**Background**

Laboratories run their liquid chromatographs unattended overnight. The stack has a pump and a column oven but nothing that feeds it samples. We need a well-plate autosampler module to stand between them: it takes samples out of closed vials with a needle and injects them into the stream. We make laboratory instruments and expect to build 2,000 modules a year. Our milling machines reach one side of a workpiece per clamping, and assembly is by hand.

**Goals**

- Hold 100 capped 2 mL vials, 11.6 mm across and 32 mm high. A later tray must put two microplates of 127.76 × 85.48 mm in the same bay.
- Inject any volume from 0.1 to 100 µL without a change of parts. All the sample drawn must reach the column.
- Work at 400 bar, and interrupt the stream for no more than 0.2 s per switching.
- Rinse the outside of the needle over the whole length that enters a vial.
- Leave every vial in its place, though a septum may grip the needle with 5 N.
- Let the user change wear parts from the front, with the module still in the stack.
- Cost no more than 3,000 euros in parts and assembly.

**Constraints**

- The stack fixes the width at 345 mm, the depth at 440 mm and the pitch at 200 mm, with feet 138 mm to each side of the middle. Up to 20 kg may stand on top.
- One person lifts it: 18 kg at most.
- The module above drips its leaks 38 mm right of the middle and 14 mm behind the front of the side panels. Catch them, and pass them on at the same place below. A leak must stop the module.
- Water, methanol and acetonitrile will be spilt inside.
- Capillaries are 1/16 inch, with coned 10-32 fittings.
- Mains is 100 to 240 V through an IEC 60320 C14 inlet, 200 W at most.
- The needle must stop moving when a door is opened.

The designer's answer:

**Moving the needle, not the samples**

A hundred vials at 13.6 by 17 mm make a field of 122 by 153 mm on a tray 142 mm wide and 183 mm deep. If the tray moved under a fixed needle, it would sweep 264 by 336 mm. The cabinet is about 313 mm wide inside, and the electronics need the rear 106 mm of its depth. That leaves no room for a valve, so the tray stands still at the front left and the needle travels.

A straight front-to-rear axis needs 153 mm of stroke. With the needle over the rear row, its beam would stick out behind by as much, into the electronics. I use a swinging carrier instead: 100 mm of reach about an axis 110 mm behind the panel fronts covers 10 to 210 mm, and the rows lie at 18 to 171. A slide with 200 mm of travel does the rest. The middle of the rightmost column is reached with the carrier pointing right. The price is that slide and swing must move together to stay inside the walls.

The raised pusher foot, the lowest part of the arm, is at 87 mm. It clears the highest thing in its way, the flush port's posts at 82, by 5 mm.

The cost aim settles the drives. Servo motors with ground ball screws would do, but stock NEMA 17 steppers with 2 mm belts and rolled lead screws are enough:

- X: 0.12 Nm × 2 × 0.95 through a 16 mm lead at 0.7 gives about 60 N. I estimate 2 kg of moving mass, which needs 10 N at 5 m/s² plus a few newtons of friction.
- Z: the 6 mm lead at 0.5 gives 115 N. The arm weighs about 10 N, and the pusher adds 12 N at full stroke.
- Theta: belt and gears make 8:1, for 0.48 Nm. Swinging 0.1 kg at 100 mm takes under 0.1 Nm. A full step is 0.39 mm at the needle, and the seat's funnel is 5.9 mm wide.

X, Z, lock and metering share one motor type, and four drives share a 32-tooth pulley. On X, two bronze bushes on the front rod guide the slide. A slotted slider on the rear rod only carries weight, so the rods' spacing can't bind it.

A spring-loaded foot holds the vial down. Its two springs of 0.5 mm wire give 0.16 N/mm together: 4.8 N at rest and 5.6 N as the tip leaves the septum.

**A needle that seals at 400 bar**

A syringe could fill a fixed loop at low pressure, but some of the sample stays behind in the needle, and the loop would have to suit the volume. I put needle and loop into the stream itself, so everything drawn is carried to the column. The needle then has to seal in a seat.

On the needle's 1.0 mm end, 40 N/mm² lifts with at most 31 N. A screw-driven arm presses on the needle's union through a sprung ball. Compressed 0.8 of its 1.5 mm, between 36 and 60 N, the ball gives 49 N. The needle buckles at about 75 N, so a clip on each guide rod stops the arm there, before the ball can bottom. The seat is a bought PEEK insert under a screwed steel body.

**Dosing and switching**

A 5 mm plunger would need 785 N at 400 bar, and the drive gives 530. A 1/8 inch sapphire plunger needs 317 N, plus 23 N for its return spring. Its 12.8 mm stroke displaces 101 µL. With 3:1 and a 1 mm pitch, a full step is 0.013 µL. The pressure in the 6.4 mm seal bore pushes the head off with 1,290 N, or 73 N/mm² in two M4 screws.

The six-port valve has a polyimide rotor on a ceramic face. 1,350 N on a ring of 24 mm² gives 56 N/mm² against the liquid's 40. At a friction of 0.2, turning it takes 0.65 Nm. The valve motor gives 0.5 Nm at speed, so direct drive loses. A 10 mm crank in a slotted lever, 20 mm off the axis, turns the rotor 60° for 240° of crank. It gives at least three times the torque, 1.5 Nm.

The flush port is a cup that a peristaltic pump fills from below. It rinses 28 mm of needle, and 26 mm pass a septum.

**Materials and processes**

Wetted steel is 316; most dry turned parts are 303, which cuts faster. Transport frame, slide and arm carry ribs and bosses all over, and at 2,000 of each a year I die cast them in A380 and machine only seats, faces and threads. Since the mill reaches one side per clamping, edge holes are drilled in jigs. Covers are injection moulded in flame-retardant PC-ABS, 2.5 to 3 mm thick, and drafted. The chassis is 1 mm galvanised steel, the sampling frame 2 mm. Trays, funnel and the leak roof round it are polypropylene, since acetonitrile would attack PC-ABS there.

Two foam halves bed the supply, both fans and the main board, and form the air ducts. Brackets would do the same with more parts and screws.

**Wet neighbours, and weight on top**

A funnel catches the upper module's drips, and a corrugated tube takes them to the leak tray. The tray's floor falls to a sump with a heated thermistor, and a spout drains it at the front. Routine waste has its own cup and bypasses the sensor.

The left wall is open for a side door, which leaves the roof's front corner on a rail, with the foot 268 mm ahead of its root. 20 kg on top are 49 N per foot. The rail, 38 mm high with an 8 mm lip, bends 0.24 mm: 50 × 268³ / (3 × 210,000 × 6,400). With its root and screws I estimate 0.6 mm.

**Leads that move**

A flat cable rolls along under the bulkhead's flange to the slide. The loop capillary, 4 m of 0.45 mm steel tube, has one coil for each axis, held at both ends, so that no axis bends it at a clip. Motors, encoders, sensors and fans have unlike plugs.

**Building and opening it**

Transport, valve, lock and metering drive are built on the bench. Chassis and supply go onto the plinth, then leak tray, tray base, sampling unit and transport, the last two on pilot pins. Bulkhead, lower foam, fans, main board, rear panel, upper foam and roof follow, then panels, doors and, last, the top cover. The needle comes off with one screw and its fitting, the seat unscrews upward, and the screws of valve and metering head face the door.

**Where it stands**

- 100 vials: met, all within reach. Two microplates: the bay is large enough, 142 × 183 mm for 128 × 171, with 65 mm of height over its deck; that tray is still to be drawn.
- 0.1 to 100 µL: range met, 101 µL, with only 0.17 mm of stroke to spare; 0.1 µL is 7.6 full steps. Precision is to be tested.
- All the sample to the column: met by the flow path.
- 400 bar: met on paper for head, valve and needle, and for the loop, whose wall bears 104 N/mm² and yields at 800; to be tested.
- Interruption: 240° at 1,800°/s is 0.13 s; with the motor's ramps, to be tested.
- Rinsing: met, 28 mm for 26.
- Vials stay put: met on paper, 5.6 N against 5; springs 10 % soft would use up the margin, so to be tested.
- Front service: met for needle, seat and valve. Whether the metering head passes the sensor cover beside it is to be tested. Under a module with the same front, the raised door leans on that front about 1° short of its detent at 160°.
- Cost: not costed; parts and assembly must be priced against the 3,000 euros before release. Shared steppers, rolled screws and foam beds serve it.
- Stack: size and pitch met, 345 × 440 × 200 mm, with the feet 138 mm to each side. Two locating bumps, 1.3 mm high, stand 1 mm behind a like module's rear feet; 2.5 mm further forward they would reach up to 1.5 mm under the feet's edges and lift them.
- 20 kg on top: to be tested.
- Mass: met, 15.5 kg of 18.
- Leaks: caught, passed on and sensed; the controller is then to switch off all seven motor drivers. To be tested wet.
- Solvents: met by trays, funnel, leak roof and flow path; missed by the covers and the windows, since acetonitrile attacks PC-ABS and PC. Before release these must change to polypropylene, flame-retardant for the covers and clarified for the windows, with moulds, the windows' fit, glued joints and the top cover's stiffness worked out anew. The button and name plate, also PC-ABS, and the PC in power rod, light pipe, sensors, encoders and tray tag must give way to resistant plastics too. The model still lacks these changes.
- Fittings: met; all ten ports are coned 10-32 for 1/16 inch tube, and the thinner tubes inside end in sleeves of that size.
- Power: met; the supply takes 100 to 240 V through a C14 inlet, and the 24 V rail is fused at 5 A, 120 W, which leaves 80 of the 200 W for the supply's losses.
- Door: a hardware gate takes the enable from X, Z, theta and lock. Z has no brake, but the arm should stay up: even without friction its 10 N turn the motor with only 10 × 6 / 2π / 2 = 4.8 Nmm, and steppers of this size typically hold 10 Nmm or more without current. X and theta coast to rest. To be tested by opening the door while the arm runs down or across, since a sinking or coasting needle may prick a hand in the bay; if it runs on, that axis needs a brake.

Weak spots that stay open: the 8 mm X rods let the needle rise by about 2 mm in a front-row vial, where the pusher presses with 9.6 N; Z must go that much lower there, or the rods become thicker. The loop adds 280 µL to the stream's path; whether your methods bear that delay is a question to you. A metering motor stalled at full current, 1,250 N, would bend its plate, so its current must be limited or the 2 mm plate thickened.

design.py (build123d, millimetres) builds the pieces and their assembly, and ends with product, the parts list, where each made piece names the folder of its shop programs. Its other words: bodies: what moves as one, the first standing still; joins: how the copies of a body hold; joints: a tree, each at 0 in the pose drawn; stops: copies that meet at the end of a range; loops: pins that close a linkage; couples: gears, screws, belts and cables; followers: pushed along until they touch; springs: their two ends; cables: drawn only; order: each copy with the way it comes from, and how far; show: about six seconds of the product at work; along: threaded on before the wire is fixed; bends: pressed aside as the other moves; yearly: how many are made in a year; spec: the ratings, loads, sizes and flows of such a product; drives: what moves each axis; tools: tool points with their payload. Part 1 of 5:

FILE: design.py
"""Well-plate sampler of a liquid chromatograph: an X-Z-theta arm takes a needle to the vials of a fixed tray."""
import math
from functools import cache

from build123d import *


X, Y, Z = "X", "Y", "Z"
LEFT, RIGHT, FRONT, REAR, DOWN, UP = (-1, 0, 0), (1, 0, 0), (0, -1, 0), (0, 1, 0), (0, 0, -1), (0, 0, 1)
SIDES = (-1, 1)

# ---- Cabinet: x from the middle, y from the front of the side panels, z from the bench
HALF, DEPTH, HEIGHT = 172.5, 424, 200
COVER_HALF, COVER_DEPTH = 162, 421
FOOT_H, SKIRT, SHOULDER = 3, 18, 185
WALL, DECK_WALL, RIB, DRAFT, SEAM = 2.5, 3, 1.4, 1, 0.6
RECESS_R, RECESS_Y = 73, -38
COVER_RIM = SHOULDER + 0.8
FEET = [(s * 138, y) for s in SIDES for y in (30, 395)]
STACK_BUMPS = [(s * 138, 411.5) for s in SIDES]  # 1 behind the rear feet of the module above
VENT_PITCH, VENT_W = 8, 3.6
RIGHT_VENTS = [111.5 + VENT_PITCH * k for k in range(37)]
LEFT_VENTS = [263 + VENT_PITCH * k for k in range(9)]
PLINTH_RIBS_X, PLINTH_RIBS_Y = (-60, 60), (120, 210, 290, 360)
PLINTH_SCREWS = [(-100, 100), (110, 186), (100, 385), (-100, 303)]
COVER_RIBS_X, COVER_RIBS_Y = (-110, -40, 40, 110), (FEET[0][1], 70, 160, 250, 340)  # the first lies under the front feet of the module above
COVER_HOOKS = [(s * x, y) for s in SIDES for x, y in ((85, 24), (128, 392))]
HOOK_W, BARB, TOP_SCREW = 10, 1.5, (-100, 184.8)
NAME_PLATE = (-148, -96, COVER_RIM, 194.5)
TYPE_LABEL = (97, 148.5, 7, 16)
LAMP = (138, 149, 190.5, 194)
LAMP_Y = 335
BUTTON_X, BUTTON_W, BUTTON_Z, BUTTON_H, BUTTON_STROKE = -137.5, 20.4, 11.2, 7.6, 2.5
ROD_W, ROD_Z, ROD_END, SWITCH_Z, PLUNGER_NECK = 6, 6.5, 310, 22, 3
POWER_LAMP, LAMP_BUSH = (BUTTON_X, ROD_END + BUTTON_STROKE + 0.5, ROD_Z + 2), (-120, 303)  # the tip of the LED that shines into the rod's end, and its lead's way through the floor
REAR_WINDOWS = [175 - 8 * k for k in range(7)]
CLIP_X, CLIP_Z, CLIP_D = 165, 19.5, 14
TONGUES = [(4, 100), (404, 415.5)]
SIDE_DOOR_END, SIDE_DOOR_Z, SIDE_DOOR_T = 384, 33.5, 7
SIDE_SCREWS, SIDE_NOTCHES = [(46, 24.5), (175, 24.5)], (70, 280)
SIDE_MAGNETS, SILL_PADS = [(365, 165), (70, 41), (340, 148)], (100, 300)  # two magnets hold, the third is sensed
SIDE_POST = (370, 45)  # backs the rear lower corner
SIDE_WINDOW_END, SIDE_OPENING = 190, (14, 184, 65, 142)
SIDE_TABS, TAB_W, TAB_L = (45, 150), 14, 9

# ---- Front door
DOOR_FRONT, DOOR_BACK = -16, -1
DOOR_R = (DOOR_BACK - DOOR_FRONT) / 2
PIVOT_Y, PIVOT_Z = DOOR_FRONT + DOOR_R, SHOULDER - DOOR_R
WINDOW_RIGHT, WINDOW_LOW, WINDOW_HIGH = 62, 55, 148
WINDOW_LIP = 1.5
LINER_LOW, LINER_STEP = 47, 123
LINER_OPENING = (-149, 56, 62, 144)
LINER_SCREWS = [(x, 168) for x in (-162, -106, 86, 157)]
LINER_NOTCHES, LINER_WELLS, WELL_FLOOR = [(-103, 50.2), (-3, 50.2)], [(150, 95), (144, 131), (139, 43)], -6.5
LINER_FEET, LINER_GAPS = (-163, -129, -80, -31, 20), (-156, 78)
LINER_STRIP, LINER_FIELD, LINER_SQUARE, LINER_RIM, LINER_SUNK = -152, 161, (143, 161), (146, 158, 88, 106), 0.6
LIGHT_RIB = (-164.2, 72, 163)  # it laps behind the side door's edge
HINGES, HINGE_ARM, HINGE_ARM_W, HINGE_EYE, HINGE_PIN = (-136, 118), 11, 4, 8.6, 3
HINGE_SCREWS = [(s * 9, 17) for s in SIDES]
CRADLE, DOOR_OPEN, DOOR_SWING, HINGE_LOW, HINGE_WEB = 17, 160, 183, 164, 4.6
CAM_R, CAM_FLAT, CAM_HALF, DOOR_AJAR = 4.7, 3.2, 7, 4  # one flat of each hinge's cam keeps the door up, the other throws it ajar
DETENT_HALF, DETENT_L, DETENT_T, DETENT_SEAT, TONGUE_ROOT = 6.5, 12, 2.5, 153, 151
DETENT_TOP = PIVOT_Z - CAM_R * math.cos(math.acos(CAM_FLAT / CAM_R) - math.radians(DOOR_AJAR))
DETENT_SPRING = dict(wire=1.2, outer=8.4, active_coils=7, free_length=26, fitted_length=round(DETENT_TOP - DETENT_T - DETENT_SEAT, 2))  # some 55 N, 0.35 Nm on the door
DOOR_MAGNET, DOOR_FINGER = (145, 66), (139, 51)
CATCH_X, CATCH_Z, CATCH_H = 163, 48, 8
LATCH_Y, LATCH_Z, LATCH_D, LATCH_STROKE = 1, 100, 39, 3
LATCH_PEGS = [(12, 65), (12, 133)]
LATCH_SPRING = dict(wire=0.6, outer=7, active_coils=6, free_length=17, fitted_length=12.5)

# ---- Chassis and rear panel
SHEET = 1
CHASSIS_HALF, CHASSIS_FRONT, CHASSIS_REAR = 157.5, 38.5, 414
CHASSIS_Z, LID_Z = 11.5, 189
FLOOR = CHASSIS_Z + SHEET
LID_FRONT, LID_SKIRT, LID_GAP = 8, 172, 62
LID_SCREW_Z, LID_SCREWS = 178.5, (30, 230, 405)
SIDE_GAP, RAIL_FRONT, RAIL_Z, RAIL_LIP = (46, 298), 16, 151, 8  # the left wall's opening, and the rail over it that carries the roof's corner
REAR_SCREWS = [(405, 40), (405, 120)]
SOCKET_Z = 149.7
DSUBS = [(121, 15), (82, 9), (39, 9)]  # thermostat, remote, RS-232; cut-outs to IEC 60807-3
DSUB_SPAN, DSUB_PEG_Y = {9: 25, 15: 33.3}, 404.4
CAN_X, DC_X, CONFIG_X = (12.5, -7.5), (-56, -69), -128  # RJ45 jacks, DC outlets, configuration switch
INLET = (-148, -125, 18.5, 49.5)  # mains inlet IEC 60320 C14
REAR_VENT_X, REAR_VENT_Z = [142 - 17.4 * k for k in range(8)], [64 - 6 * k for k in range(9)]
SUPPLY = (-150, 30, 318, CHASSIS_REAR, 74)
SUPPLY_SCREWS = [(21, 43), (-118.5, 43)]
EARTH = (50, 400)
SLOT_COVER, SLOT_SCREWS = (-72, 79, 163, 188), [(-66, 178), (73, 178)]
GUARD_PIVOT = (-146, 78)
BOARD_T, BOARD_Z, BOARD_HALF, BOARD_FRONT, BOARD_REAR = 1.6, 141.8, 144, 317, 413.5
FOAM_FRONT, FAN_Z, FOAM_PEGS = 308, 100, [(s * 149, 360) for s in SIDES]
BULKHEAD_SCREWS, CABLE_WINDOW = [(317, 85), (317, 130)], (-132, 132, 148, 172)
FLEX_ROOF, FLEX_CLAMP = (-148, 4, 277), (-28, 292)  # the flat cable rolls along a flange of the bulkhead
PILOT_D, FRAME_PILOTS, UNIT_PILOTS = 4, [(-135, 276), (100, 276)], [(72, 186), (110, 86)]  # locate transport and sampling unit to each other
MAIN_FAN, EXHAUST_FAN = (92, 364, 80), (-95, 362, 60)
COVER_FRONT, COVER_T = 5, 1.5  # the sheet-metal cover of the door board
COVER_SCREWS = [(31, 76), (31, 150)]
DOOR_BOARD, DOOR_BOARD_SCREWS = (135.5, 153.5, 44, 150), [(140.5, 86), (147.5, 128)]
SERVICE_NOTCH = [(141.5, 112), (146, 108), (146, 98), (135.5, 92)]  # in cover and board: the way to the metering head's screws

# ---- Tray, leak parts
TRAY_LEFT, TRAY_RIGHT, TRAY_REAR, TRAY_TOP, DECK = -152, -10, 184, 48, 22
VIAL_X, VIAL_Y = [-142.2 + 13.6 * k for k in range(10)], [18 + 17 * k for k in range(10)]
POCKET_D, POCKET_Z, POCKET_LEAD = 12, 30, 0.5  # for 2 mL vials, 11.6 x 32
ARCH_X, ARCH_R, TRAY_LIP, TRAY_LIP_TOP = -90, 18, (-164, DOOR_FRONT + WALL + 1), LINER_LOW - 1.2
BASE_LEFT, BASE_RIGHT, BASE_BACK = TRAY_LEFT - 2.8, TRAY_RIGHT + 4.3, 197.5
BASE_SCREWS = [(x, y) for x in (-120, -30) for y in (55, 165)]
TRAY_SENSORS = [(x, 189) for x in (-125, -90, -50)]
SENSOR_EYE, CODE_Z = 9.3, 29  # from a sensor's screw to its window; the height of the tray's code tabs
CODE_TABS = [(x + SENSOR_EYE, TRAY_REAR + 3) for x, y in TRAY_SENSORS[::2]]
BASE_WINDOWS = (-130, -84, -34)
SPRING_SCREW, LEAF_T = (-2.8, 24), 0.5
NOTCH_Y, NOTCH_HALF, NOTCH_DEPTH, TRAY_LEAD = 60.5, 2.3, 1.5, (5, 8.7)  # the leaf's catch, and the lead-in at the tray's rear corners
TAG, TAG_D, TAG_T = (-62, 39.5), 12.4, 2
FUNNEL, ROOF_Z, ROOF_SCREWS = (36, 12.5), 182, [(s * 68, 30) for s in SIDES]
LEAK_T, LEAK_RIM, LEAK_LIP, RIM_NOTCHES = 2, 21, SKIRT + 0.5, (92.5, 136)
LEAK_PEGS, LEAK_SOCKET, LEAK_REAR = [(90, 24), (140, 24)], (73, FUNNEL[1]), 53
LEAK_LOW, LEAK_FALL = (44, 31, 14.3), (0.04, 0.045)  # the floor falls to this point from all sides, in x and in y
BANK_TOP, BANK_FALL = (58, LEAK_REAR, 31), (0.1, 0.8)  # the bank before the sampling frame falls from here to the right and to the front
LEAK_BAY, LEAK_TONGUE = (56, 83.5), (-4.5, 11, 46, 114)  # the tray reaches back under valve and needle seat, and under the flush port
SUMP, SUMP_Z, LEAK_SENSOR = (33, 48.5, 20, 36), 9.5, (44, 32)  # a leak wets the sensor here before it leaves by the spout
SPOUT, SPOUT_TIP, SPOUT_D, SPOUT_BORE = (38, 12.5), 14, 6.5, 4.2
LEAK_LUG, LEAK_BOSS = 7, SUMP_Z + 6
WASTE, WASTE_TOP = (10, 27), 25  # a cup outside the tray takes the routine waste past the sensor, to a 6 mm hose

# ---- Belt drives: 2 mm pitch, 6 wide
BELT_PITCH, BELT_W, BELT_T, BELT_AT = 2, 6, 0.7, 5
MOTOR_TEETH, SCREW_TEETH, METER_TEETH = 16, 32, 48
PULLEY_L, PULLEY_BORE, JOURNAL, FLAT_AT, RETAINER_SPAN = 9, 6.03, 6.007, 2.6, 11.5  # journals are m5
SEAT_696, SEAT_626, SEAT_6801 = 14.99, 18.99, 20.99  # N7
LEAD_IN, REAR_SHAFT = 0.4, 8  # the chamfer of every seat; the motors' stub for a code wheel
NEMA17, NEMA17_PILOT, NEMA17_HOLES = 42, 22, [(a * 15.5, b * 15.5) for a in SIDES for b in SIDES]
BEARINGS = {"696": (6, 8.9, 9.3, 15, 5), "626": (6, 10.2, 10.6, 19, 6), "6801": (12, 14.9, 15.3, 21, 5)}

# ---- Transport; the slide's and the arm's pieces are drawn with the Z column at x = 0
X_HOME, X_TRAVEL, Z_TRAVEL, PUSHER_TRAVEL = 75, 200, 70, 45
THETA_HOME, THETA_SWING = 134, 150  # the carrier's heading from +x at home; its swing to each side of straight ahead
X_LEAD, Z_LEAD, SCREW_D, ROD_D = 16, 6, 10, 8
FRAME_LEFT, FRAME_RIGHT, FRAME_FRONT, FRAME_REAR, FRAME_TOP, END_T, FRAME_T = -153, 135, 203, 299, 46, 6, 4
X_AXIS_Z, X_RODS, X_SCREW_Y = 28, (214, 288), 260
X_MOTOR = (323.5, 35)
X_PLATE_SCREWS = [(282, 39), (294, 39)]
FRAME_SCREWS = [(x, y) for x in (-120, 20) for y in (234, 276)]
X_SENSOR, X_FLAG, ANTENNA = (108, 235), (42.5, X_AXIS_Z - 2.5), (30, FRAME_FRONT + 2, 46)
SLIDE_LEFT, SLIDE_RIGHT, SLIDE_Z, SLIDE_TOP = -22, 54, 53, 57
X_BUSHES = [(SLIDE_LEFT, X_RODS[0], 1), (SLIDE_RIGHT, X_RODS[0], -1), (SLIDE_LEFT, X_RODS[1], 1)]  # flange's face, rod, way in; the last one floats sideways
X_NUT_AT, NUT_D, NUT_SPAN = 47.5, 14, 10.5
BUSH_D, BUSH_L, BUSH_FLANGE, BUSH_LIP, BUSH_FLOAT = 12, 8, 16, 2, 1
Z_RODS, Z_SCREW, Z_MOTOR, Z_BEARING = [(s * 11.5, 222) for s in SIDES], (0, 243), (22, 277), 51
ROD_FOOT, CAP_Z, CAP_TOP, STAY_Y = 43, 178, 186, 262
STAY_FOOT_SCREWS, STAY_CAP_SCREWS = [(-13, 271), (-8, 282)], [(s * 12, 182) for s in SIDES]
SLIDE_BOARD, SLIDE_BOARD_SCREWS = (-21, 25, 110, 166), [(-16.5, 114.5), (20.5, 114.5), (-16.5, 161.5), (20.5, 161.5)]
Z_SENSOR = (-5, 169)
ARM_Z, ARM_TOP, ARM_HALF, BOSS_Z, CARRIAGE_Z = 167, 171, 16, 158, SLIDE_TOP + Z_TRAVEL
THETA_Y, THETA_MOTOR, THETA_SENSOR, THETA_SENSOR_Z = 110, (47, 233), (-21, 138), 164
MODULE, PINION_TEETH, GEAR_TEETH, BACKLASH = 0.6, 18, 72, 0.03
IDLER_Y = THETA_Y + MODULE * (PINION_TEETH + GEAR_TEETH) / 2
GEAR_Z, GEAR_T, HUB_R = 151, 3.5, 9.3
HUB_SCREWS = [(HUB_R * math.cos(math.radians(a)), HUB_R * math.sin(math.radians(a))) for a in (60, 180, 300)]
REACH, BEAM_TOP, TOWER_LOW, TOWER_TOP, TOWER_D, PUSHER_SPAN = 100, 149.5, 140, 158, 11.6, 8
FOOT_Z, NOSE_D, NOSE_L, FOOT_T = 87, 11, 4, 8  # the nose is no wider than a vial's cap
PUSHER_ROD_D, SPRING_SEATS = 4, (FOOT_Z + FOOT_T - 1.5, 152)  # in the foot and in the carrier's towers
NEEDLE_TIP, PORT_Z, UNION_TOP, THETA_FLAG = 90, 164, 168, (28.2, BOSS_Z - 0.5)
LOOP_D, CLIP_SPAN, CAP_CLIP_Z = 0.45, 4.5, 181  # the loop capillary, hard-drawn 316 with a bore of 0.3
WALL_CLIPS, ARM_CLIPS = [(120, 162), (255, 162)], [(-9, 176), (-18, 123)]  # the screws of its clips on the right wall and on the arm
HOLDER_SCREW, HOLDER_LEG, LOOP_HOLE, PUSHER_SENSOR, POST_TOP = 79, 86, 44, (80, 12), 160.5
PUSHER_SPRING = dict(wire=0.5, outer=8, active_coils=16, free_length=88, fitted_length=SPRING_SEATS[1] - SPRING_SEATS[0])  # the pair gives 4.8 N at rest and 5.6 N as the tip leaves a septum

# ---- Sampling unit
PLATE, UNIT_FRONT, UNIT_RIGHT = 2, 54.5, 149
UNIT_BACK, UNIT_FLOOR = UNIT_FRONT + PLATE, FLOOR + PLATE
UNIT_REAR, UNIT_SCREWS = 196, [(30, 186), (135, 187), (80, 74.5)]
LINK_BOARD, LINK_BOARD_SCREWS = (84, 144, 104, 178), [(x, y) for x in (88.5, 139.5) for y in (108.5, 173.5)]
SEAT, SEAT_BLOCK_Z, SEAT_Z, SEAT_TOP, SEATED_TIP = (22, 68), 58.5, 63.5, 71, 65.8
SEAT_BLOCK_SCREWS = [(50, 65), (62, 65)]
SEAT_BAR, SEAT_FLOOR, SEAT_LIP, SEAT_PORT_Z, SEAT_SCREW = 12, 62, 67, 59.8, (22, 79.8)
FLUSH, FLUSH_TOP, FLUSH_DRAIN, FLUSH_SCREWS = (4, 102), 82, (4, 90), [(4, 63), (4, 78)]
FLUSH_WEIR, FLUSH_FLOOR, WASHED_TIP = 76, 45, 48  # 28 of the needle are rinsed, and 26 pass a septum
LOCK_SPINDLE, LOCK_RODS, LOCK_MOTOR = (52, 72), [(38, 65.5), (38, 78.5)], (121, 78)
LOCK_PLATE_Z, LOCK_TOP, LOCK_TRAVEL, LOCK_PITCH, LOCK_ROD_D = 165, 171, 15, 1.25, 5
LOCK_PLATE_SCREWS, LOCK_SENSOR = [(72, 168), (90, 168)], (75, 152)
LOCK_TIE_SCREWS, LOCK_PLATE_REAR = [(78, 168), (101, 168)], 108  # the frame's right wall holds the lock plate's far end
WALL_EDGE, WALL_FLANGE = 45, 9  # the front wall's folded left edge
BALL_STROKE, BALL_PRESSED = 1.5, 0.8  # the sprung ball in the lock's finger
FINGER_Z = UNION_TOP - (NEEDLE_TIP - SEATED_TIP) + LOCK_TRAVEL + BALL_STROKE - BALL_PRESSED
PUMP, PUMP_SPAN, PUMP_LUGS = (108, 52), 24, 120  # its lugs stand aslant, where a driver reaches both screws
METER = (122, 63, 103)  # the rear face of the metering head, on its axis
HEAD_D, HEAD_H, HEAD_SPAN = 50, 35, 19.5
HEAD_SCREWS = [(16, -11), (-16, 11)]
INLET_ROOT, INLET_LEAN, INLET_L = (1.75, -6), 30, 15  # the head's lower port leans forward, out over the leak tray
PLUNGER_D, METER_STROKE, METER_PITCH = 3.175, 12.8, 1  # 1/8 inch plunger: 101 microlitres a stroke
ADAPTER_L, HOUSING_END, METER_MOTOR_RISE = 30, 83, 43
METER_PLATE_SCREWS = [(a * 18, b * 11) for a in SIDES for b in SIDES]
HOUSING_SCREWS, GUIDE_PIN_AT, METER_SENSOR = (48, 62), 46, 19
PLUNGER_SPRING = dict(wire=1.1, outer=13, active_coils=8.5, free_length=43.5, fitted_length=17.5)
SPRING_ROOM_D, PLUNGER_FOOT_D, PLUNGER_SPIGOT_D = 14.5, 14, 10.5  # the adapter's bore round that spring, and its seat on the plunger
VALVE = (40, 54, 41)  # the rear face of the stator head, on its axis
VALVE_D, VALVE_BOLTS, VALVE_L, FLANGE_SPAN, VALVE_SWING = 32, 12.5, 30, 19.5, 60
PORT_R, PORT_RISE, PORT_LEAN, PORT_L = 2.4, 2.2, 30, 12.5
# Coned ports 10-32 UNF for 1/16 inch tube: a seat of 40 degrees, and the tube bottoms 2.3 beyond the ferrule's nose
PORT_THREAD, PORT_PITCH, PORT_TAP, PORT_CONE, TUBE_D, FERRULE_NOSE, FERRULE_AT, PORT_PILOT = 4.83, 0.794, 4.8, 40, 1.6, 1.9, 8.5, 10.8
LAND, SPRING_STACK, VALVE_SHAFT_D = (3.2, 6.4), 5.9, 5.98  # the ring that seals round the ports
ROTOR_PINS, FACE_PINS, PIN_D = [(s * 4.6, 0) for s in SIDES], [(0, s * 4.6) for s in SIDES], 2
CRANK_R, CRANK_OFFSET, LEVER_AT, VALVE_MOTOR_AT = 10, 20, 38, 57.5
BRACKET_SCREWS = [(18, 102), (77, 95)]
SWITCH_HOLES, SWITCH_RISE = (-22.5, -16), 13.8

# ---- Sockets on the boards, in the product's frame, the slide's with the Z column at x = 0
MAIN_PLUGS = {"power lamp": (LAMP_BUSH[0], 330), "exhaust fan": (-95, 330), "slide": (-62, 330), "supply": (-25, 340), "link": (38, 330), "x home": (80, 330), "main fan": (92, 330), "x encoder": (106, 330), "x motor": (122, 330)}
LINK_PLUGS = {"link": (114, 164), "pump": (98, 117), "lock home": (114, 117), "lock motor": (130, 117), "leak": (98, 126), "metering home": (114, 126), "door": (130, 126),
              "valve motor": (98, 135), "upper switch": (114, 135), "lower switch": (130, 135), "tray 1": (98, 144), "tray 2": (114, 144), "tray 3": (130, 144), "metering motor": (130, 153)}
SLIDE_PLUGS = {"slide": (2, 151), "z home": (2, 161.5), "arm": (-8, 139), "z encoder": (13, 139), "antenna": (2, 114.5), "z motor": (13, 125), "theta motor": (-8, 125), "theta encoder": (-8, 132)}
DOOR_PLUG, PLUG_H = (149.5, 79), 6

COARSE = {3: 0.5, 4: 0.7, 5: 0.8, 8: 1.25}
CLINCH = {3: 4.2, 4: 5.4}  # holes for self-clinching nuts and standoffs


# ---------------------------------------------------------------- sketches and features
def rect(u0, u1, v0, v1, r=0):
    with BuildSketch(mode=Mode.PRIVATE) as sketch:
        with Locations(((u0 + u1) / 2, (v0 + v1) / 2)):
            RectangleRounded(abs(u1 - u0), abs(v1 - v0), r) if r else Rectangle(abs(u1 - u0), abs(v1 - v0))
    return sketch.sketch


def rects(w, h, *centres, r=0):
    with BuildSketch(mode=Mode.PRIVATE) as sketch:
        with Locations(*centres):
            RectangleRounded(w, h, r) if r else Rectangle(w, h)
    return sketch.sketch


def discs(d, *centres):
    with BuildSketch(mode=Mode.PRIVATE) as sketch:
        with Locations(*(centres or [(0, 0)])):
            Circle(d / 2)
    return sketch.sketch


def slots(length, w, *centres, angle=0):
    with BuildSketch(mode=Mode.PRIVATE) as sketch:
        with Locations(*(centres or [(0, 0)])):
            SlotOverall(length, w, rotation=angle)
    return sketch.sketch


def outline(*points, r=0):
    area = sum(a[0] * b[1] - a[1] * b[0] for a, b in zip(points, points[1:] + points[:1]))
    with BuildSketch(mode=Mode.PRIVATE) as sketch:
        Polygon(*(points if area > 0 else points[::-1]), align=None)
        if r:
            fillet(sketch.vertices(), r)
    return sketch.sketch


def hexagon(across_flats):
    with BuildSketch(mode=Mode.PRIVATE) as sketch:
        RegularPolygon(across_flats / 2, 6, major_radius=False)
    return sketch.sketch


def polar(r, degrees):
    return r * math.cos(math.radians(degrees)), r * math.sin(math.radians(degrees))


def shifted(points, by):
    return [(u + by[0], v + by[1]) for u, v in points]


def pad(axis, start, end, sketch, draft=0, mode=Mode.ADD):
    """Extrudes a sketch along an axis; it narrows toward the end by the draft. A sketch across X is in (y, z), across Y in (x, z)."""
    plane = {X: Plane.YZ.offset(start), Y: Plane.XZ.offset(-start), Z: Plane.XY.offset(start)}[axis]
    way = Vector({X: RIGHT, Y: REAR, Z: UP}[axis]) * math.copysign(1, end - start)
    faces = [plane * face for face in sketch.faces()]
    return extrude([f if f.normal_at().dot(way) > 0 else -f for f in faces], abs(end - start), dir=way, taper=draft, mode=mode)


def pocket(axis, start, end, sketch, draft=0):
    return pad(axis, start, end, sketch, draft, Mode.SUBTRACT)


def turned(profile, at=(0, 0, 0), mode=Mode.ADD):
    """Revolves a closed list of (diameter, z) about an upright axis."""
    section = Plane.XZ.shift_origin((at[0], 0, at[2])).offset(-at[1]) * outline(*[(d / 2, z) for d, z in profile])
    return revolve(section.faces(), Axis(at, UP), mode=mode)


def fold(axis, start, end, corner, inward, t, r=None):
    """A quarter bend in sheet t, inner radius r or t, along an axis. corner: where the outer faces would meet; inward: the signs toward its centre."""
    outer = (r or t) + t
    centre = (corner[0] + inward[0] * outer, corner[1] + inward[1] * outer)
    pad(axis, start, end, (discs(2 * outer, centre) - discs(2 * (outer - t), centre)) & rect(corner[0], centre[0], corner[1], centre[1]))


def drilled(at, along, d, depth, through=False):
    return dict(kind="drill", at=at, along=along, d=d, depth=depth, through=through)


def reamed(at, along, d, depth, through=True):
    return dict(kind="ream", at=at, along=along, d=d, depth=depth, through=through, lead=LEAD_IN * (d > 3.5))


def tapped(at, along, m, depth, through=False, pitch=None):
    return dict(kind="tap", at=at, along=along, d=m, depth=depth, through=through, pitch=pitch or COARSE[m])


def bored(at, along, d, depth, through=False):
    return dict(kind="bore", at=at, along=along, d=d, depth=depth, through=through, lead=LEAD_IN * (d in (SEAT_696, SEAT_626, SEAT_6801)))


def mouth(at, along, d):
    """The lead-in at the far end of a hole."""
    return dict(kind="mouth", at=at, along=along, d=d, depth=LEAD_IN + 0.1, through=True, lead=LEAD_IN)


def cone_at(d):
    """How deep in a port its cone has this diameter."""
    return FERRULE_AT + (FERRULE_NOSE - d) / 2 / math.tan(math.radians(PORT_CONE / 2))


def port(at, along, passage=0):
    """A port for a capillary's fitting: thread, the pilot that the tube bottoms in, the ferrule's cone, and the fine passage beyond."""
    inside = lambda depth: tuple(a + depth * k for a, k in zip(at, along))
    holes = [tapped(at, along, PORT_THREAD, PORT_TAP, pitch=PORT_PITCH), drilled(inside(4), along, TUBE_D, PORT_PILOT - 4), dict(kind="cone", at=at, along=along, d=3.6, depth=cone_at(TUBE_D), through=True)]
    return holes + [drilled(inside(PORT_PILOT), along, 0.5 if passage < 3 else 0.8, passage)] * bool(passage)


def first_drill(hole):
    """Diameter and full depth of the drill that opens a hole."""
    if hole["kind"] == "tap":
        return round(hole["d"] - hole["pitch"] + 0.001, 1), hole["depth"] + 2 * hole["pitch"]
    if hole["kind"] == "ream":
        return round(hole["d"] - (0.2 if hole["d"] < 13 else 0.5), 1), hole["depth"] + 0.8
    return hole["d"], hole["depth"]


def drill(holes):
    """Cuts a list of holes; blind ones end in the drill's point, bored ones flat."""
    cutters = []
    for hole in holes:
        d, depth, lead = hole["d"], hole["depth"], hole.get("lead", 0)
        steps = [(0, -0.6), (d + 2 * lead, -0.6)] + [(d + 2 * lead, 0), (d, lead)] * bool(lead) + [(d, depth)]
        if hole["kind"] == "cone":
            steps = [(0, cone_at(d)), (d, cone_at(d)), (TUBE_D - 0.1, cone_at(TUBE_D - 0.1)), (0, cone_at(TUBE_D - 0.1))]
        elif hole["through"] or hole["kind"] == "bore":
            steps += [(0, depth)]
        else:
            core, full = first_drill(hole)
            steps += [(core, depth), (core, full)] * (core != d) + [(0, full + 0.3 * core)]
        with BuildPart(mode=Mode.PRIVATE) as cutter:
            turned(steps)
        cutters.append(Plane(hole["at"], z_dir=hole["along"]) * cutter.part.solid())
    add(cutters, mode=Mode.SUBTRACT)


def edges_at(part, axis, value):
    """The edges that lie in a plane across an axis."""
    k = "XYZ".index(axis)
    return [e for e in part.edges() if all(abs(tuple(e @ t)[k] - value) < 1e-3 for t in (0, 0.5, 1))]


def frame_at(origin, z_dir, x_dir=None):
    return Location(Plane(origin, x_dir=x_dir, z_dir=z_dir))


# ---------------------------------------------------------------- cabinet
def recess(wider):
    return discs(2 * (RECESS_R + wider), (0, RECESS_Y))


def cover_plan(inset=0):
    """Plinth and top cover from above, with the curved recess in the front."""
    plan = rect(-COVER_HALF + inset, COVER_HALF - inset, inset, COVER_DEPTH - inset, 2 if inset < 1 else 1)
    return plan - recess(inset)


def make_plinth():
    floor, inner = FOOT_H + DECK_WALL, COVER_HALF - WALL + 0.8
    with BuildPart() as plinth:
        pad(Z, SKIRT, FOOT_H, cover_plan(), DRAFT)
        chamfer(edges_at(plinth, Z, FOOT_H), 0.6)
        pocket(Z, SKIRT, floor, cover_plan(WALL), DRAFT)
        ribs = rects(2 * inner, RIB, *[(0, y) for y in PLINTH_RIBS_Y])
        pad(Z, floor, CHASSIS_Z, ribs, DRAFT / 2)
        pad(Z, floor, CHASSIS_Z, rects(RIB, 374, *[(x, 232) for x in PLINTH_RIBS_X]), DRAFT / 2)
        pocket(Z, CHASSIS_Z, ROD_Z, rects(ROD_W + 0.8, 4, *[(BUTTON_X, y) for y in PLINTH_RIBS_Y[:3]]), DRAFT)  # guides of the power rod
        pad(Z, floor, BUTTON_Z + 4, rects(2.4, 7, *[(BUTTON_X + s * (BUTTON_W / 2 - 1), 7.4 + BUTTON_STROKE) for s in SIDES]), DRAFT)  # they stop the button
        pad(Z, floor, CHASSIS_Z, discs(13, *PLINTH_SCREWS), DRAFT)
        pocket(Z, FOOT_H, CHASSIS_Z - WALL, discs(8, *PLINTH_SCREWS), DRAFT)
        pocket(Z, FOOT_H, CHASSIS_Z, discs(3.4, *PLINTH_SCREWS))
        pad(Z, floor, FLOOR, discs(7.2, *LEAK_PEGS), DRAFT)
        pocket(Z, FLOOR, floor, discs(4, *LEAK_PEGS))
        pocket(Z, SKIRT, CHASSIS_Z + 0.3, rects(8, VENT_W, *[(COVER_HALF, y) for y in RIGHT_VENTS]), DRAFT)
        pocket(Z, SKIRT, floor, rects(8, VENT_W, *[(-COVER_HALF, y) for y in LEFT_VENTS]), DRAFT)
        pocket(Z, SKIRT, BUTTON_Z - BUTTON_H / 2 - 0.2, rects(BUTTON_W + 1, 8, (BUTTON_X, 0)), DRAFT)
        pocket(Z, SKIRT, CHASSIS_Z + 0.3, rects(2 * CHASSIS_HALF, 8, (0, COVER_DEPTH)), DRAFT)
        pocket(Z, SKIRT, SPOUT[1] - SPOUT_D / 2 - 0.5, rects(SPOUT_D + 1.5, 18, (SPOUT[0], 23)), DRAFT)
        pad(Z, floor, CHASSIS_Z, rects(7, 2, (BUTTON_X, POWER_LAMP[1] + 3.3)), DRAFT)  # cradle of the power lamp
        pocket(Z, CHASSIS_Z, POWER_LAMP[2], rects(3.1, 4, (BUTTON_X, POWER_LAMP[1] + 3.3)))
        pocket(Y, POWER_LAMP[1], POWER_LAMP[1] + 6, discs(3.1, POWER_LAMP[::2]))
        pocket(Y, -1, 0.6, rect(*TYPE_LABEL, 1))
    return plinth.part


def hook_slot(x, y):
    """The opening in the top plate for a hook of the top cover."""
    return rect(x - HOOK_W / 2 - 0.3, x + HOOK_W / 2 + 0.3, y - 4, y)


def make_top_cover():
    """It is set on a little forward, and slid back until its hooks are under the top plate; a screw from the rear keeps it there."""
    roof, lid = HEIGHT - DECK_WALL, LID_Z + SHEET
    with BuildPart() as cover:
        pad(Z, COVER_RIM, HEIGHT, cover_plan(), DRAFT)
        fillet(edges_at(cover, Z, HEIGHT), 1.2)
        pocket(Z, COVER_RIM, roof, cover_plan(WALL), DRAFT)
        pad(Z, HEIGHT, HEIGHT + 1.3, discs(11, *STACK_BUMPS), 35)
        pad(Z, roof, lid, rects(2 * (COVER_HALF - WALL) + 1.6, RIB, *[(0, y) for y in COVER_RIBS_Y]) - rect(-100, 100, 0, 40), DRAFT / 2)
        pad(Z, roof, lid, rects(RIB, 372, *[(x, 233) for x in COVER_RIBS_X]), DRAFT / 2)
        pocket(Z, lid, LAMP[3], rects(LAMP[1] - LAMP[0] + 0.2, 4, *[((LAMP[0] + LAMP[1]) / 2, y) for y in COVER_RIBS_Y]), DRAFT)
        pocket(Z, COVER_RIM, lid, rects(306, 8, (0, COVER_DEPTH)), DRAFT)
        for x, y in COVER_HOOKS:
            hook = outline((y - 2, roof), (y + BARB + 0.15, roof), (y + BARB, lid), (y, lid), (y, LID_Z - 0.2), (y + BARB - 0.5, LID_Z - 0.2), (y + BARB, LID_Z - 0.7),
                           (y + BARB - 0.1, LID_Z - 2), (y + 0.4, LID_Z - 3), (y - 1.8, LID_Z - 3))
            with BuildPart(mode=Mode.PRIVATE) as arm:
                pad(X, x - HOOK_W, x + HOOK_W, hook)
                pad(Z, roof, LID_Z - 3, rects(HOOK_W, 10, (x, y)), DRAFT, Mode.INTERSECT)
            add(arm.part)
        pad(Z, roof, TOP_SCREW[1] - 3.2, rects(6, 5, (TOP_SCREW[0], CHASSIS_REAR - 2.45)), DRAFT / 2)
        pocket(Y, CHASSIS_REAR + 1, CHASSIS_REAR - 6, discs(2.3, TOP_SCREW))
        pocket(Y, -1, 1.2, rect(NAME_PLATE[0], NAME_PLATE[1], COVER_RIM - 1, NAME_PLATE[3]))
        pocket(Y, -1, WALL + 1, rect(*LAMP))
    return cover.part


def make_name_plate():
    with BuildPart() as plate:
        pad(Y, 1.2, 0.2, rect(NAME_PLATE[0] + 0.4, NAME_PLATE[1] - 0.4, NAME_PLATE[2] + 0.2, NAME_PLATE[3] - 0.4, 0.8))
    return plate.part


def make_status_light_pipe():
    """From the three lamps on the main board, along the top plate, to the window in the top cover."""
    x0, x1, low, high = LAMP
    with BuildPart() as pipe:
        pad(Z, high, low, rect(x0 + 0.1, x1 - 0.1, WALL + 0.2, LAMP_Y + 2), DRAFT)
        pad(Z, high, low, rect(x0 + 0.1, x1 - 0.1, 0.1, WALL + 0.4))
        pad(Z, low, BOARD_Z + 6, rect(x0 + 0.3, x0 + 4.3, LAMP_Y - 2.2, LAMP_Y + 1.8), DRAFT / 2)
        pocket(X, x0 - 1, x1 + 1, outline((LAMP_Y - 1, high + 0.1), (LAMP_Y + 2.1, high - 3), (LAMP_Y + 2.1, high + 0.1)))  # mirror face
    return pipe.part


def panel_shell(side, plan, inner):
    """A side panel's tray, open toward the chassis, with the tongues that the plinth holds."""
    rim, face = side * CHASSIS_HALF, side * HALF
    with BuildPart() as shell:
        pad(X, rim, face, plan, DRAFT)
        fillet(edges_at(shell, X, face), 1.2)
        pocket(X, rim, face - side * WALL, inner, DRAFT)
        for y0, y1 in TONGUES:
            pad(X, rim, rim + side * 1.7, rect(y0, y1, FLOOR + 1, SKIRT + 1))
        pad(Y, DEPTH - 0.3, COVER_DEPTH + 0.5, discs(CLIP_D, (side * CLIP_X, CLIP_Z)) & rect(-HALF, HALF, 0, SKIRT + 1))
        pocket(X, face, face - side * (WALL + 0.5), rect(DEPTH - 4.6, DEPTH - 3.4, SKIRT + WALL + 0.5, 58))  # frees the rear clip
        pocket(Y, DEPTH + 1, DEPTH - WALL - 0.6, rects(6, 5, *[(side * (CLIP_X - 1), z) for z in REAR_WINDOWS]))
    return shell.part


def make_right_panel():
    plan = rect(0, DEPTH, SKIRT, SHOULDER, 2)
    with BuildPart() as panel:
        add(panel_shell(1, plan, rect(-5, DEPTH - WALL, SKIRT + WALL, SHOULDER - WALL, 1)))
        pad(X, CHASSIS_HALF, CHASSIS_HALF + 1.7, rect(TONGUES[0][0], TONGUES[1][1], SHOULDER - 1, LID_Z))
        pad(X, HALF - WALL, CHASSIS_HALF, rects(RIB + 0.2, 163.6, *[(y, (SKIRT + SHOULDER) / 2) for y in (130, 200, 270, 340)]), DRAFT / 2)
        pad(X, HALF - WALL, CHASSIS_HALF + 0.3, discs(4, *LATCH_PEGS), DRAFT / 2)
        pocket(X, HALF, HALF - WALL, discs(LATCH_D + 1.6, (LATCH_Y, LATCH_Z)))
        pocket(X, HALF, HALF - WALL, (slots(20, 10, (0, 28)) - slots(17.6, 7.6, (0, 28))) - rects(1.6, 2, (9.4, 28)))  # break-out for a capillary
    return panel.part


def left_panel_corners(t, front):
    edge, sill = SIDE_DOOR_END + SEAM, SIDE_DOOR_Z - SEAM
    return [(front, SKIRT + t), (DEPTH - t, SKIRT + t), (DEPTH - t, SHOULDER - t), (edge + t, SHOULDER - t), (edge + t, sill - t), (front, sill - t)]


def make_left_panel():
    """The frame round the side door."""
    edge, sill, rim = SIDE_DOOR_END + SEAM, SIDE_DOOR_Z - SEAM, -CHASSIS_HALF
    with BuildPart() as panel:
        add(panel_shell(-1, outline(*left_panel_corners(0, 0), r=2), outline(*left_panel_corners(WALL, -5), r=1)))
        pad(X, rim, -HALF + SIDE_DOOR_T + SEAM, rect(0, edge + 2, SHOULDER - WALL, SHOULDER), DRAFT)
        pad(X, rim, rim - 1.7, rect(TONGUES[0][0], TONGUES[1][1], SHOULDER - 1, LID_Z))
        pad(X, rim, rim - WALL, rect(0, 295, SHOULDER - 10, SHOULDER - 1) - rects(8, 8, *[(y, LID_SCREW_Z) for y in LID_SCREWS]))
        pad(X, rim, -HALF + 4, rects(12, 2, *[(y, SIDE_DOOR_Z - 0.87) for y in SILL_PADS]), DRAFT)  # the door stands on these
        pad(X, -HALF + WALL, rim, rects(9.6, sill - SKIRT - 3, *[(y, (sill + SKIRT) / 2) for y, z in SIDE_SCREWS]), DRAFT)
        pocket(X, -HALF, rim - WALL, discs(6.3, *SIDE_SCREWS), DRAFT / 2)
        pocket(X, -HALF, rim, discs(3.4, *SIDE_SCREWS))
    return panel.part


def make_side_door():
    back, sunk = -HALF + SIDE_DOOR_T, -HALF + WALL
    with BuildPart() as door:
        pad(X, back, -HALF, rect(0, SIDE_DOOR_END, SIDE_DOOR_Z, SHOULDER, 2), DRAFT)
        fillet(edges_at(door, X, -HALF), 1.2)
        pad(X, back, back - 3.6, rect(-9, 2, SIDE_DOOR_Z + 1, LINER_LOW - 0.6, 2), DRAFT)  # finger tab, behind the front door
        pocket(X, back, sunk, rect(WALL, SIDE_DOOR_END - WALL, SIDE_DOOR_Z + WALL, SHOULDER - WALL, 1), DRAFT)
        pocket(X, back, back - 2.5, rects(3.5, 8, *[(y, SHOULDER) for y in SIDE_NOTCHES]), DRAFT)
        pad(X, sunk, sunk + WALL, rect(1, SIDE_WINDOW_END + WALL, WINDOW_LOW - WALL, WINDOW_HIGH + WALL))
        pocket(X, -HALF, sunk, rect(-1, SIDE_WINDOW_END, WINDOW_LOW, WINDOW_HIGH))
        pocket(X, sunk, sunk + WALL, rect(*SIDE_OPENING))
        for edge, way in ((SIDE_OPENING[2], -1), (SIDE_OPENING[3], 1)):  # ledges for the window's tabs
            pad(X, sunk + WALL, sunk + TAB_L, rects(TAB_W + 4, 2, *[(y, edge + way) for y in SIDE_TABS]), DRAFT / 2)
        pad(X, sunk, -CHASSIS_HALF, discs(13.4, *SIDE_MAGNETS), DRAFT / 2)
        pocket(X, -CHASSIS_HALF, -CHASSIS_HALF - 5, discs(10.2, *SIDE_MAGNETS), DRAFT / 2)
        pocket(X, -CHASSIS_HALF - 5, sunk, discs(9, *SIDE_MAGNETS), DRAFT / 2)
        pad(X, sunk, -CHASSIS_HALF, discs(9, SIDE_POST), DRAFT / 2)
        pocket(X, -CHASSIS_HALF, sunk, discs(6.2, SIDE_POST), DRAFT / 2)
    return door.part


def make_side_window():
    inner, behind = -HALF + WALL, -HALF + WALL + TAB_L + 0.1
    with BuildPart() as window:
        pad(X, inner, -HALF, rect(0.1, SIDE_WINDOW_END - 0.3, WINDOW_LOW + 0.3, WINDOW_HIGH - 0.3))
        for edge, way in ((SIDE_OPENING[2], 1), (SIDE_OPENING[3], -1)):
            tab = outline(*[(x, edge + way * z) for x, z in ((inner, 0.05), (behind, 0.05), (behind, -0.6), (behind + 2, 0.5), (behind + 2, 1.2), (inner, 1.45))])
            for y in SIDE_TABS:
                with BuildPart(mode=Mode.PRIVATE) as snap:
                    pad(Y, y - TAB_W, y + TAB_W, tab)
                    pad(X, inner, behind + 2, rects(TAB_W, 8, (y, edge)), DRAFT, Mode.INTERSECT)
                add(snap.part)
    return window.part


# ---------------------------------------------------------------- front door
def door_section(inset, low):
    """The door from the side: round at the top about its pivot."""
    return rect(DOOR_FRONT + inset, DOOR_BACK - inset, low, PIVOT_Z) + discs(2 * (DOOR_R - inset), (PIVOT_Y, PIVOT_Z))


def cradles():
    return rects(3.2, 9, *[(x + s * CRADLE, PIVOT_Z) for x in HINGES for s in SIDES])


def pin_ways():
    for x in HINGES:
        pocket(X, x - CRADLE - 3, x + CRADLE + 3, discs(HINGE_PIN + 0.2, (PIVOT_Y, PIVOT_Z)))

def make_door():
    inside = DOOR_FRONT + WALL
    with BuildPart() as door:
        pad(X, -HALF, HALF, door_section(0, SKIRT))
        pad(Y, DOOR_BACK, DOOR_FRONT, rect(-HALF, HALF, SKIRT, HEIGHT), DRAFT, Mode.INTERSECT)
        fillet([e for e in door.edges() if min(abs((e @ t).X) for t in (0, 1)) > HALF - 1 and (e @ 0.5).Y < DOOR_FRONT + 0.01], 1.5)
        with BuildPart(mode=Mode.PRIVATE) as room:
            pad(X, -HALF, HALF, door_section(WALL, 0) + rect(PIVOT_Y, 0, 0, SHOULDER + 1))
            pad(Y, 0, DOOR_FRONT, rect(-HALF + WALL, HALF - WALL, -5, HEIGHT), DRAFT, Mode.INTERSECT)
        add(room.part, mode=Mode.SUBTRACT)
        pocket(Y, DOOR_FRONT, inside, rect(-HALF - 1, WINDOW_RIGHT, WINDOW_LOW, WINDOW_HIGH))
        pocket(Y, 0, inside, rect(-HALF - 1, -HALF + 4, WINDOW_LOW - 0.25, WINDOW_HIGH + 0.25), DRAFT)
        pad(Y, inside, DOOR_BACK - WALL, discs(4.6, *LINER_SCREWS), DRAFT / 2)
        pad(Y, inside, WELL_FLOOR - 2, discs(4.6, *LINER_NOTCHES, *LINER_WELLS), DRAFT / 2)
        pocket(Y, DOOR_BACK - WALL, inside + 0.2, discs(1.8, *LINER_SCREWS, *LINER_NOTCHES, *LINER_WELLS))
        with BuildPart(mode=Mode.PRIVATE) as bearers:
            pad(Y, inside - 1, PIVOT_Y, cradles(), DRAFT)
            pad(X, -HALF, HALF, door_section(1, 0), mode=Mode.INTERSECT)
        add(bearers.part)
        for x in HINGES:  # the guide of each detent, and the seat of its spring
            pad(Y, inside, DOOR_BACK - WALL - 0.1, rect(x - DETENT_HALF - 1.7, x + DETENT_HALF + 1.7, DETENT_SEAT - 1.7, PIVOT_Z - CAM_R - 1), DRAFT / 2)
            pocket(Y, DOOR_BACK - WALL - 0.1, inside, rect(x - DETENT_HALF - 0.25, x + DETENT_HALF + 0.25, DETENT_SEAT - 0.08, PIVOT_Z - CAM_R), DRAFT / 2)
        pin_ways()
    return door.part


def make_door_window():
    """It wraps the door's left corner; its lip lies between door and liner."""
    inside, play = DOOR_FRONT + WALL, 0.3
    with BuildPart() as window:
        pad(Y, DOOR_BACK, DOOR_FRONT, rect(-HALF, WINDOW_RIGHT, WINDOW_LOW + play / 2, WINDOW_HIGH - play / 2), DRAFT)
        fillet([e for e in edges_at(window, Y, DOOR_FRONT) if (e @ 0.5).X < -HALF + 1], 1.5)
        pocket(Y, DOOR_BACK, inside, rect(-HALF + 2.2, WINDOW_RIGHT + 5, WINDOW_LOW - 5, WINDOW_HIGH + 5), DRAFT)
        lip = rect(-HALF + WALL + 0.4, WINDOW_RIGHT + 2, WINDOW_LOW - 2, WINDOW_HIGH + 2) - rect(-HALF, WINDOW_RIGHT - 2.2, WINDOW_LOW + 2.2, WINDOW_HIGH - 2.2)
        pad(Y, inside, inside + WINDOW_LIP, lip)
    return window.part


def liner_plan(inset=0):
    half = HALF - WALL - 0.3 - inset
    return outline((-half, LINER_LOW + inset), (LINER_STEP + inset, LINER_LOW + inset), (LINER_STEP + inset, SKIRT + 1 + inset), (half, SKIRT + 1 + inset), (half, HEIGHT), (-half, HEIGHT))


def liner_wells(grow=0):
    return rects(12 + grow, 7 + grow, *shifted(LINER_NOTCHES, (0, -0.5))) + rects(7 + grow, 8 + grow, *LINER_WELLS)


def liner_hollows(grow=0):
    """The well round the window, and the channel below it."""
    x0, x1, z0, z1 = LINER_OPENING
    left, right = LINER_STRIP - grow, x1 + 4.5 + grow
    channel = rect(left, right, LINER_LOW + 2.4 - grow, z0 - 2.2 + grow) - rects(16 - 2 * grow, 10 - 2 * grow, *LINER_NOTCHES)
    return rect(left, right, z0 - 0.4 - grow, WINDOW_HIGH - 0.5 + grow), channel


def hinge_ways(x):
    """The ways for a hinge's arms; the tongue between them covers the detent."""
    inner, outer = HINGE_ARM - 3.7, HINGE_ARM + HINGE_ARM_W / 2 + 0.5
    return rect(x - outer, x - inner, HINGE_LOW - 1, HEIGHT) + rect(x + inner, x + outer, HINGE_LOW - 1, HEIGHT)


def make_door_liner():
    plate, lip = DOOR_BACK - WALL, DOOR_FRONT + WALL + WINDOW_LIP
    x0, x1, z0, z1 = LINER_OPENING
    with BuildPart() as liner:
        pad(X, -HALF, HALF, (door_section(0, 0) - door_section(WALL, -1)) & rect(PIVOT_Y + 0.3, 0, 0, HEIGHT))
        pad(Y, PIVOT_Y, 0, liner_plan(), DRAFT, Mode.INTERSECT)
        # the frame that bears on the window's lip, with a channel below the window, and the closed block at the lower right
        pad(Y, plate, lip, rect(LINER_STRIP - 2.2, WINDOW_RIGHT + 1, LINER_LOW + 0.3, WINDOW_HIGH + 2), DRAFT)
        for well in liner_hollows():
            pocket(Y, DOOR_BACK, lip + 2, well, DRAFT)
        pocket(Y, lip + 2, lip, rect(x0, x1, z0, z1))
        pocket(Y, DOOR_BACK, DOOR_BACK - LINER_SUNK, rect(LINER_STRIP, x1 + 1, z1, LINER_FIELD) + rect(*LINER_RIM))
        pocket(Y, DOOR_BACK, plate, rects(6, 6, LINER_SQUARE), DRAFT)
        with BuildPart(mode=Mode.PRIVATE) as rib:
            x, low, high = LIGHT_RIB
            pad(X, x - 2, x + 2, outline((DOOR_BACK, low), (4, low + 5), (4, high - 5), (DOOR_BACK, high)))
            pad(Y, DOOR_BACK, 4, rect(x - 0.8, x + 0.8, 0, HEIGHT), DRAFT, Mode.INTERSECT)
        add(rib.part)
        for wall in (rect(LINER_STEP + 0.3, LINER_STEP + 2.3, SKIRT + 1.3, LINER_LOW + 2), rect(LINER_STEP + 0.3, HALF - WALL - 0.8, SKIRT + 1.3, SKIRT + 3.3)):
            pad(Y, plate, DOOR_FRONT + WALL, wall, DRAFT)
        # the lower wall stands on feet; screws lie deep in its two notches and in three wells
        pad(Y, plate, lip, rect(-HALF + WALL + 0.8, LINER_STEP + 1, LINER_LOW + 0.1, LINER_LOW + 2), DRAFT)
        pad(Y, lip, DOOR_FRONT + WALL, rects(11, 1.5, *[(x, LINER_LOW + 1.05) for x in LINER_FEET]) + rect(LINER_GAPS[1], LINER_STEP + 1, LINER_LOW + 0.3, LINER_LOW + 1.8))
        pocket(Y, lip, lip + 4, rect(*LINER_GAPS, 0, LINER_LOW + 0.9) - rects(11.2, 10, *[(x, LINER_LOW) for x in LINER_FEET]), DRAFT)
        pocket(Y, lip, WELL_FLOOR - 2, rects(11, 8, *shifted(LINER_NOTCHES, (0, -1))), DRAFT)
        pad(Y, plate, WELL_FLOOR - 2, rects(10, 11, *LINER_WELLS), DRAFT)
        pocket(Y, DOOR_BACK, WELL_FLOOR, liner_wells(), DRAFT)
        pocket(Y, WELL_FLOOR, WELL_FLOOR - 2, discs(2.4, *LINER_NOTCHES, *LINER_WELLS))
        pad(Y, DOOR_BACK, 11.5, rects(7, 2.2, DOOR_FINGER), DRAFT)
        with BuildPart(mode=Mode.PRIVATE) as bearers:
            pad(Y, plate + 1, PIVOT_Y, cradles(), DRAFT)
            pad(X, -HALF, HALF, door_section(1, 0), mode=Mode.INTERSECT)
        add(bearers.part)
        pin_ways()
        for x in HINGES:
            pocket(Y, 0, PIVOT_Y, hinge_ways(x), DRAFT)
            pocket(Y, DOOR_BACK, DOOR_BACK - 2 * LINER_SUNK, rect(x - 8.6, x + 8.6, TONGUE_ROOT, HINGE_LOW) - rect(x - 7.5, x + 7.5, TONGUE_ROOT + 1.1, HEIGHT))  # seam round the tongue
        pad(Y, DOOR_BACK, COVER_FRONT - 1, discs(9.4, DOOR_MAGNET), DRAFT)
        pocket(Y, COVER_FRONT - 1, COVER_FRONT - 4, discs(6.05, DOOR_MAGNET))
        pocket(Y, plate, COVER_FRONT - 6, discs(5, DOOR_MAGNET), DRAFT)
        with BuildPart(mode=Mode.PRIVATE) as catch:
            pad(Z, 0, HEIGHT, outline((CATCH_X + 0.15, DOOR_BACK), (CATCH_X + 2.7, DOOR_BACK), (CATCH_X + 2.4, 9), (CATCH_X + 1, 9), (CATCH_X - 2, 5.8), (CATCH_X - 2, 5.2), (CATCH_X, 5.2)))
            pad(Y, DOOR_BACK, 10, rects(20, CATCH_H, (CATCH_X, CATCH_Z)), DRAFT, Mode.INTERSECT)
        add(catch.part)
        pocket(Y, DOOR_BACK, plate, rect(CATCH_X - 5, CATCH_X + 0.15, CATCH_Z - CATCH_H / 2 - 0.5, CATCH_Z + CATCH_H / 2 + 0.5))
        pocket(Y, DOOR_BACK, plate, discs(2.4, *LINER_SCREWS))
    return liner.part


def make_hinge():
    """Gooseneck hinge, about its middle in x. Its arms leave the pivot downward, so that the door needs no slots in its face."""
    lid, low, web, pivot = LID_Z + SHEET, HINGE_LOW, HINGE_LOW + HINGE_WEB, (PIVOT_Y, PIVOT_Z)
    arms = [(s * HINGE_ARM, 0) for s in SIDES]
    with BuildPart() as hinge:
        neck = [(-0.7, web + 1.2 - PIVOT_Z), (-0.7, -5), (0, -HINGE_EYE / 2), (0, 0), (-HINGE_EYE / 2, 0), (-4.7, low + 2.5 - PIVOT_Z), (-2.2, low + 0.3 - PIVOT_Z)]
        side = discs(HINGE_EYE, pivot) + outline(*shifted(neck, pivot), (6, low), (6, web - 0.2), (PIVOT_Y + 0.5, web))
        pad(X, -HINGE_ARM - 3, HINGE_ARM + 3, side)
        pad(Y, 6, DOOR_FRONT, rects(HINGE_ARM_W, 400, *arms), DRAFT / 2, Mode.INTERSECT)
        pad(X, -HINGE_ARM, HINGE_ARM, discs(2 * CAM_FLAT - 0.4, pivot))
        with BuildPart(mode=Mode.PRIVATE) as cam:
            pad(X, -CAM_HALF - 1, CAM_HALF + 1, discs(2 * CAM_R, pivot) - [Pos(*pivot) * Rot(0, 0, -90 - angle) * rect(CAM_FLAT, 9, -9, 9) for angle in (DOOR_AJAR, DOOR_OPEN)])
            pad(Y, PIVOT_Y + CAM_R + 0.1, DOOR_FRONT, rects(2 * CAM_HALF, 400, (0, 0)), DRAFT / 2, Mode.INTERSECT)
        add(cam.part)
        pad(Y, 7, 3.3, rect(-19, 19, low, lid + 3, 1) - rect(-HINGE_ARM - 2.2, HINGE_ARM + 2.2, web - 0.2, lid), DRAFT / 2)
        with BuildPart(mode=Mode.PRIVATE) as flange:
            pad(X, -20, 20, outline((7, lid), (23, lid), (23, lid + 2.7), (7, lid + 3)))
            pad(Y, 7, 23, rect(-19, 19, lid - 2, lid + 5), DRAFT, Mode.INTERSECT)
        add(flange.part)
        pocket(X, -20, 20, discs(HINGE_PIN - 0.05, pivot))
        pocket(Z, lid + 3, lid + WALL, discs(7, *HINGE_SCREWS))
        pocket(Z, lid + 3, lid, discs(3.4, *HINGE_SCREWS))
    return hinge.part


def make_detent():
    """A shoe that slides between door and liner."""
    with BuildPart() as detent:
        pad(Z, -DETENT_L, 0, rects(2 * DETENT_HALF, 2 * (DOOR_R - WALL) - 0.3, (0, 0)), DRAFT / 2)
        pocket(Z, -DETENT_L, -DETENT_T, rects(DETENT_SPRING["outer"] + 0.5, 12, (0, 0)), DRAFT / 2)
    return detent.part


def make_latch():
    """The half-round button in the right panel; pressing it draws its barb off the door's catch."""
    seat = HALF - WALL
    front = rect(LATCH_Y, 40, 0, HEIGHT)
    with BuildPart() as latch:
        pad(X, seat, seat - WALL, rect(LATCH_Y, 24, 57, 140, 2))
        pad(X, seat, seat - WALL, rect(12, 22, CATCH_Z - 5, 58))
        pad(X, seat, HALF, discs(LATCH_D, (LATCH_Y, LATCH_Z)) & front)
        pocket(X, seat - WALL, seat, discs(LATCH_D - 2 * WALL, (LATCH_Y, LATCH_Z)) & rect(LATCH_Y + 2, 40, 0, HEIGHT))
        pad(X, seat, seat - 4, discs(5.4, (LATCH_Y + 10, LATCH_Z)) - discs(2.4, (LATCH_Y + 10, LATCH_Z)))  # holds the spring
        pad(X, seat - WALL, CHASSIS_HALF + LATCH_STROKE, discs(8, *LATCH_PEGS), DRAFT / 2)
        pocket(X, seat, CHASSIS_HALF + LATCH_STROKE, discs(4.35, *LATCH_PEGS), DRAFT / 2)
        with BuildPart(mode=Mode.PRIVATE) as barb:
            pad(Z, 0, HEIGHT, outline((seat - WALL, 12.1), (seat - WALL, 14.6), (CATCH_X - 5, 14.4), (CATCH_X - 5, 1.8), (CATCH_X - 3.4, 1.8), (CATCH_X - 0.4, 4.4), (CATCH_X - 0.4, 5), (CATCH_X - 2.5, 5.05), (CATCH_X - 2.5, 12)))
            pad(X, seat - WALL, CATCH_X - 6, rect(-5, 30, CATCH_Z - 5, CATCH_Z + 5), DRAFT, Mode.INTERSECT)
        add(barb.part)
    return latch.part


def make_power_button():
    with BuildPart() as button:
        pad(Y, 4, -9, rects(BUTTON_W, BUTTON_H, (BUTTON_X, BUTTON_Z), r=1), DRAFT / 2)
        chamfer(edges_at(button, Y, -9), 0.4)
        pocket(Y, 4, -6, rects(BUTTON_W - 3.4, BUTTON_H - 3.2, (BUTTON_X, BUTTON_Z)), DRAFT / 2)
        pocket(Y, -6, -9, rects(ROD_W, 2.4, (BUTTON_X, BUTTON_Z)))
    return button.part


def rod_fork():
    """The keyhole that the neck of the switch's plunger snaps into from above."""
    gap, mouth = PLUNGER_NECK / 2 - 0.35, PLUNGER_NECK / 2 + 0.3
    slit = outline((-gap, -9), (gap, -9), (gap, 2), (mouth, 4.1), (-mouth, 4.1), (-gap, 2))
    return Pos(BUTTON_X, SWITCH_Z) * (discs(PLUNGER_NECK + 0.06) + slit)


def make_power_rod():
    """Push rod and light pipe in one, clear: from the button, under the chassis floor, to the supply's switch and the power lamp."""
    top = ROD_Z + 4
    with BuildPart() as rod:
        side = outline((-6, BUTTON_Z - 2), (10, BUTTON_Z - 2), (20, ROD_Z), (ROD_END, ROD_Z), (ROD_END, SWITCH_Z + 4), (ROD_END - 4, SWITCH_Z + 4), (ROD_END - 4, top), (21, top), (11, BUTTON_Z + 2), (-6, BUTTON_Z + 2))
        for s in SIDES:
            pad(X, BUTTON_X, BUTTON_X + s * (ROD_W / 2 + 0.02), side, DRAFT / 2)
        pad(Y, -5.9, -8.9, rects(ROD_W - 0.1, 2.3, (BUTTON_X, BUTTON_Z)))
        pocket(Y, ROD_END, ROD_END - 4, rod_fork())
    return rod.part


# ---------------------------------------------------------------- chassis
FLOOR_SCREWS = BASE_SCREWS + FRAME_SCREWS + UNIT_SCREWS + [EARTH]
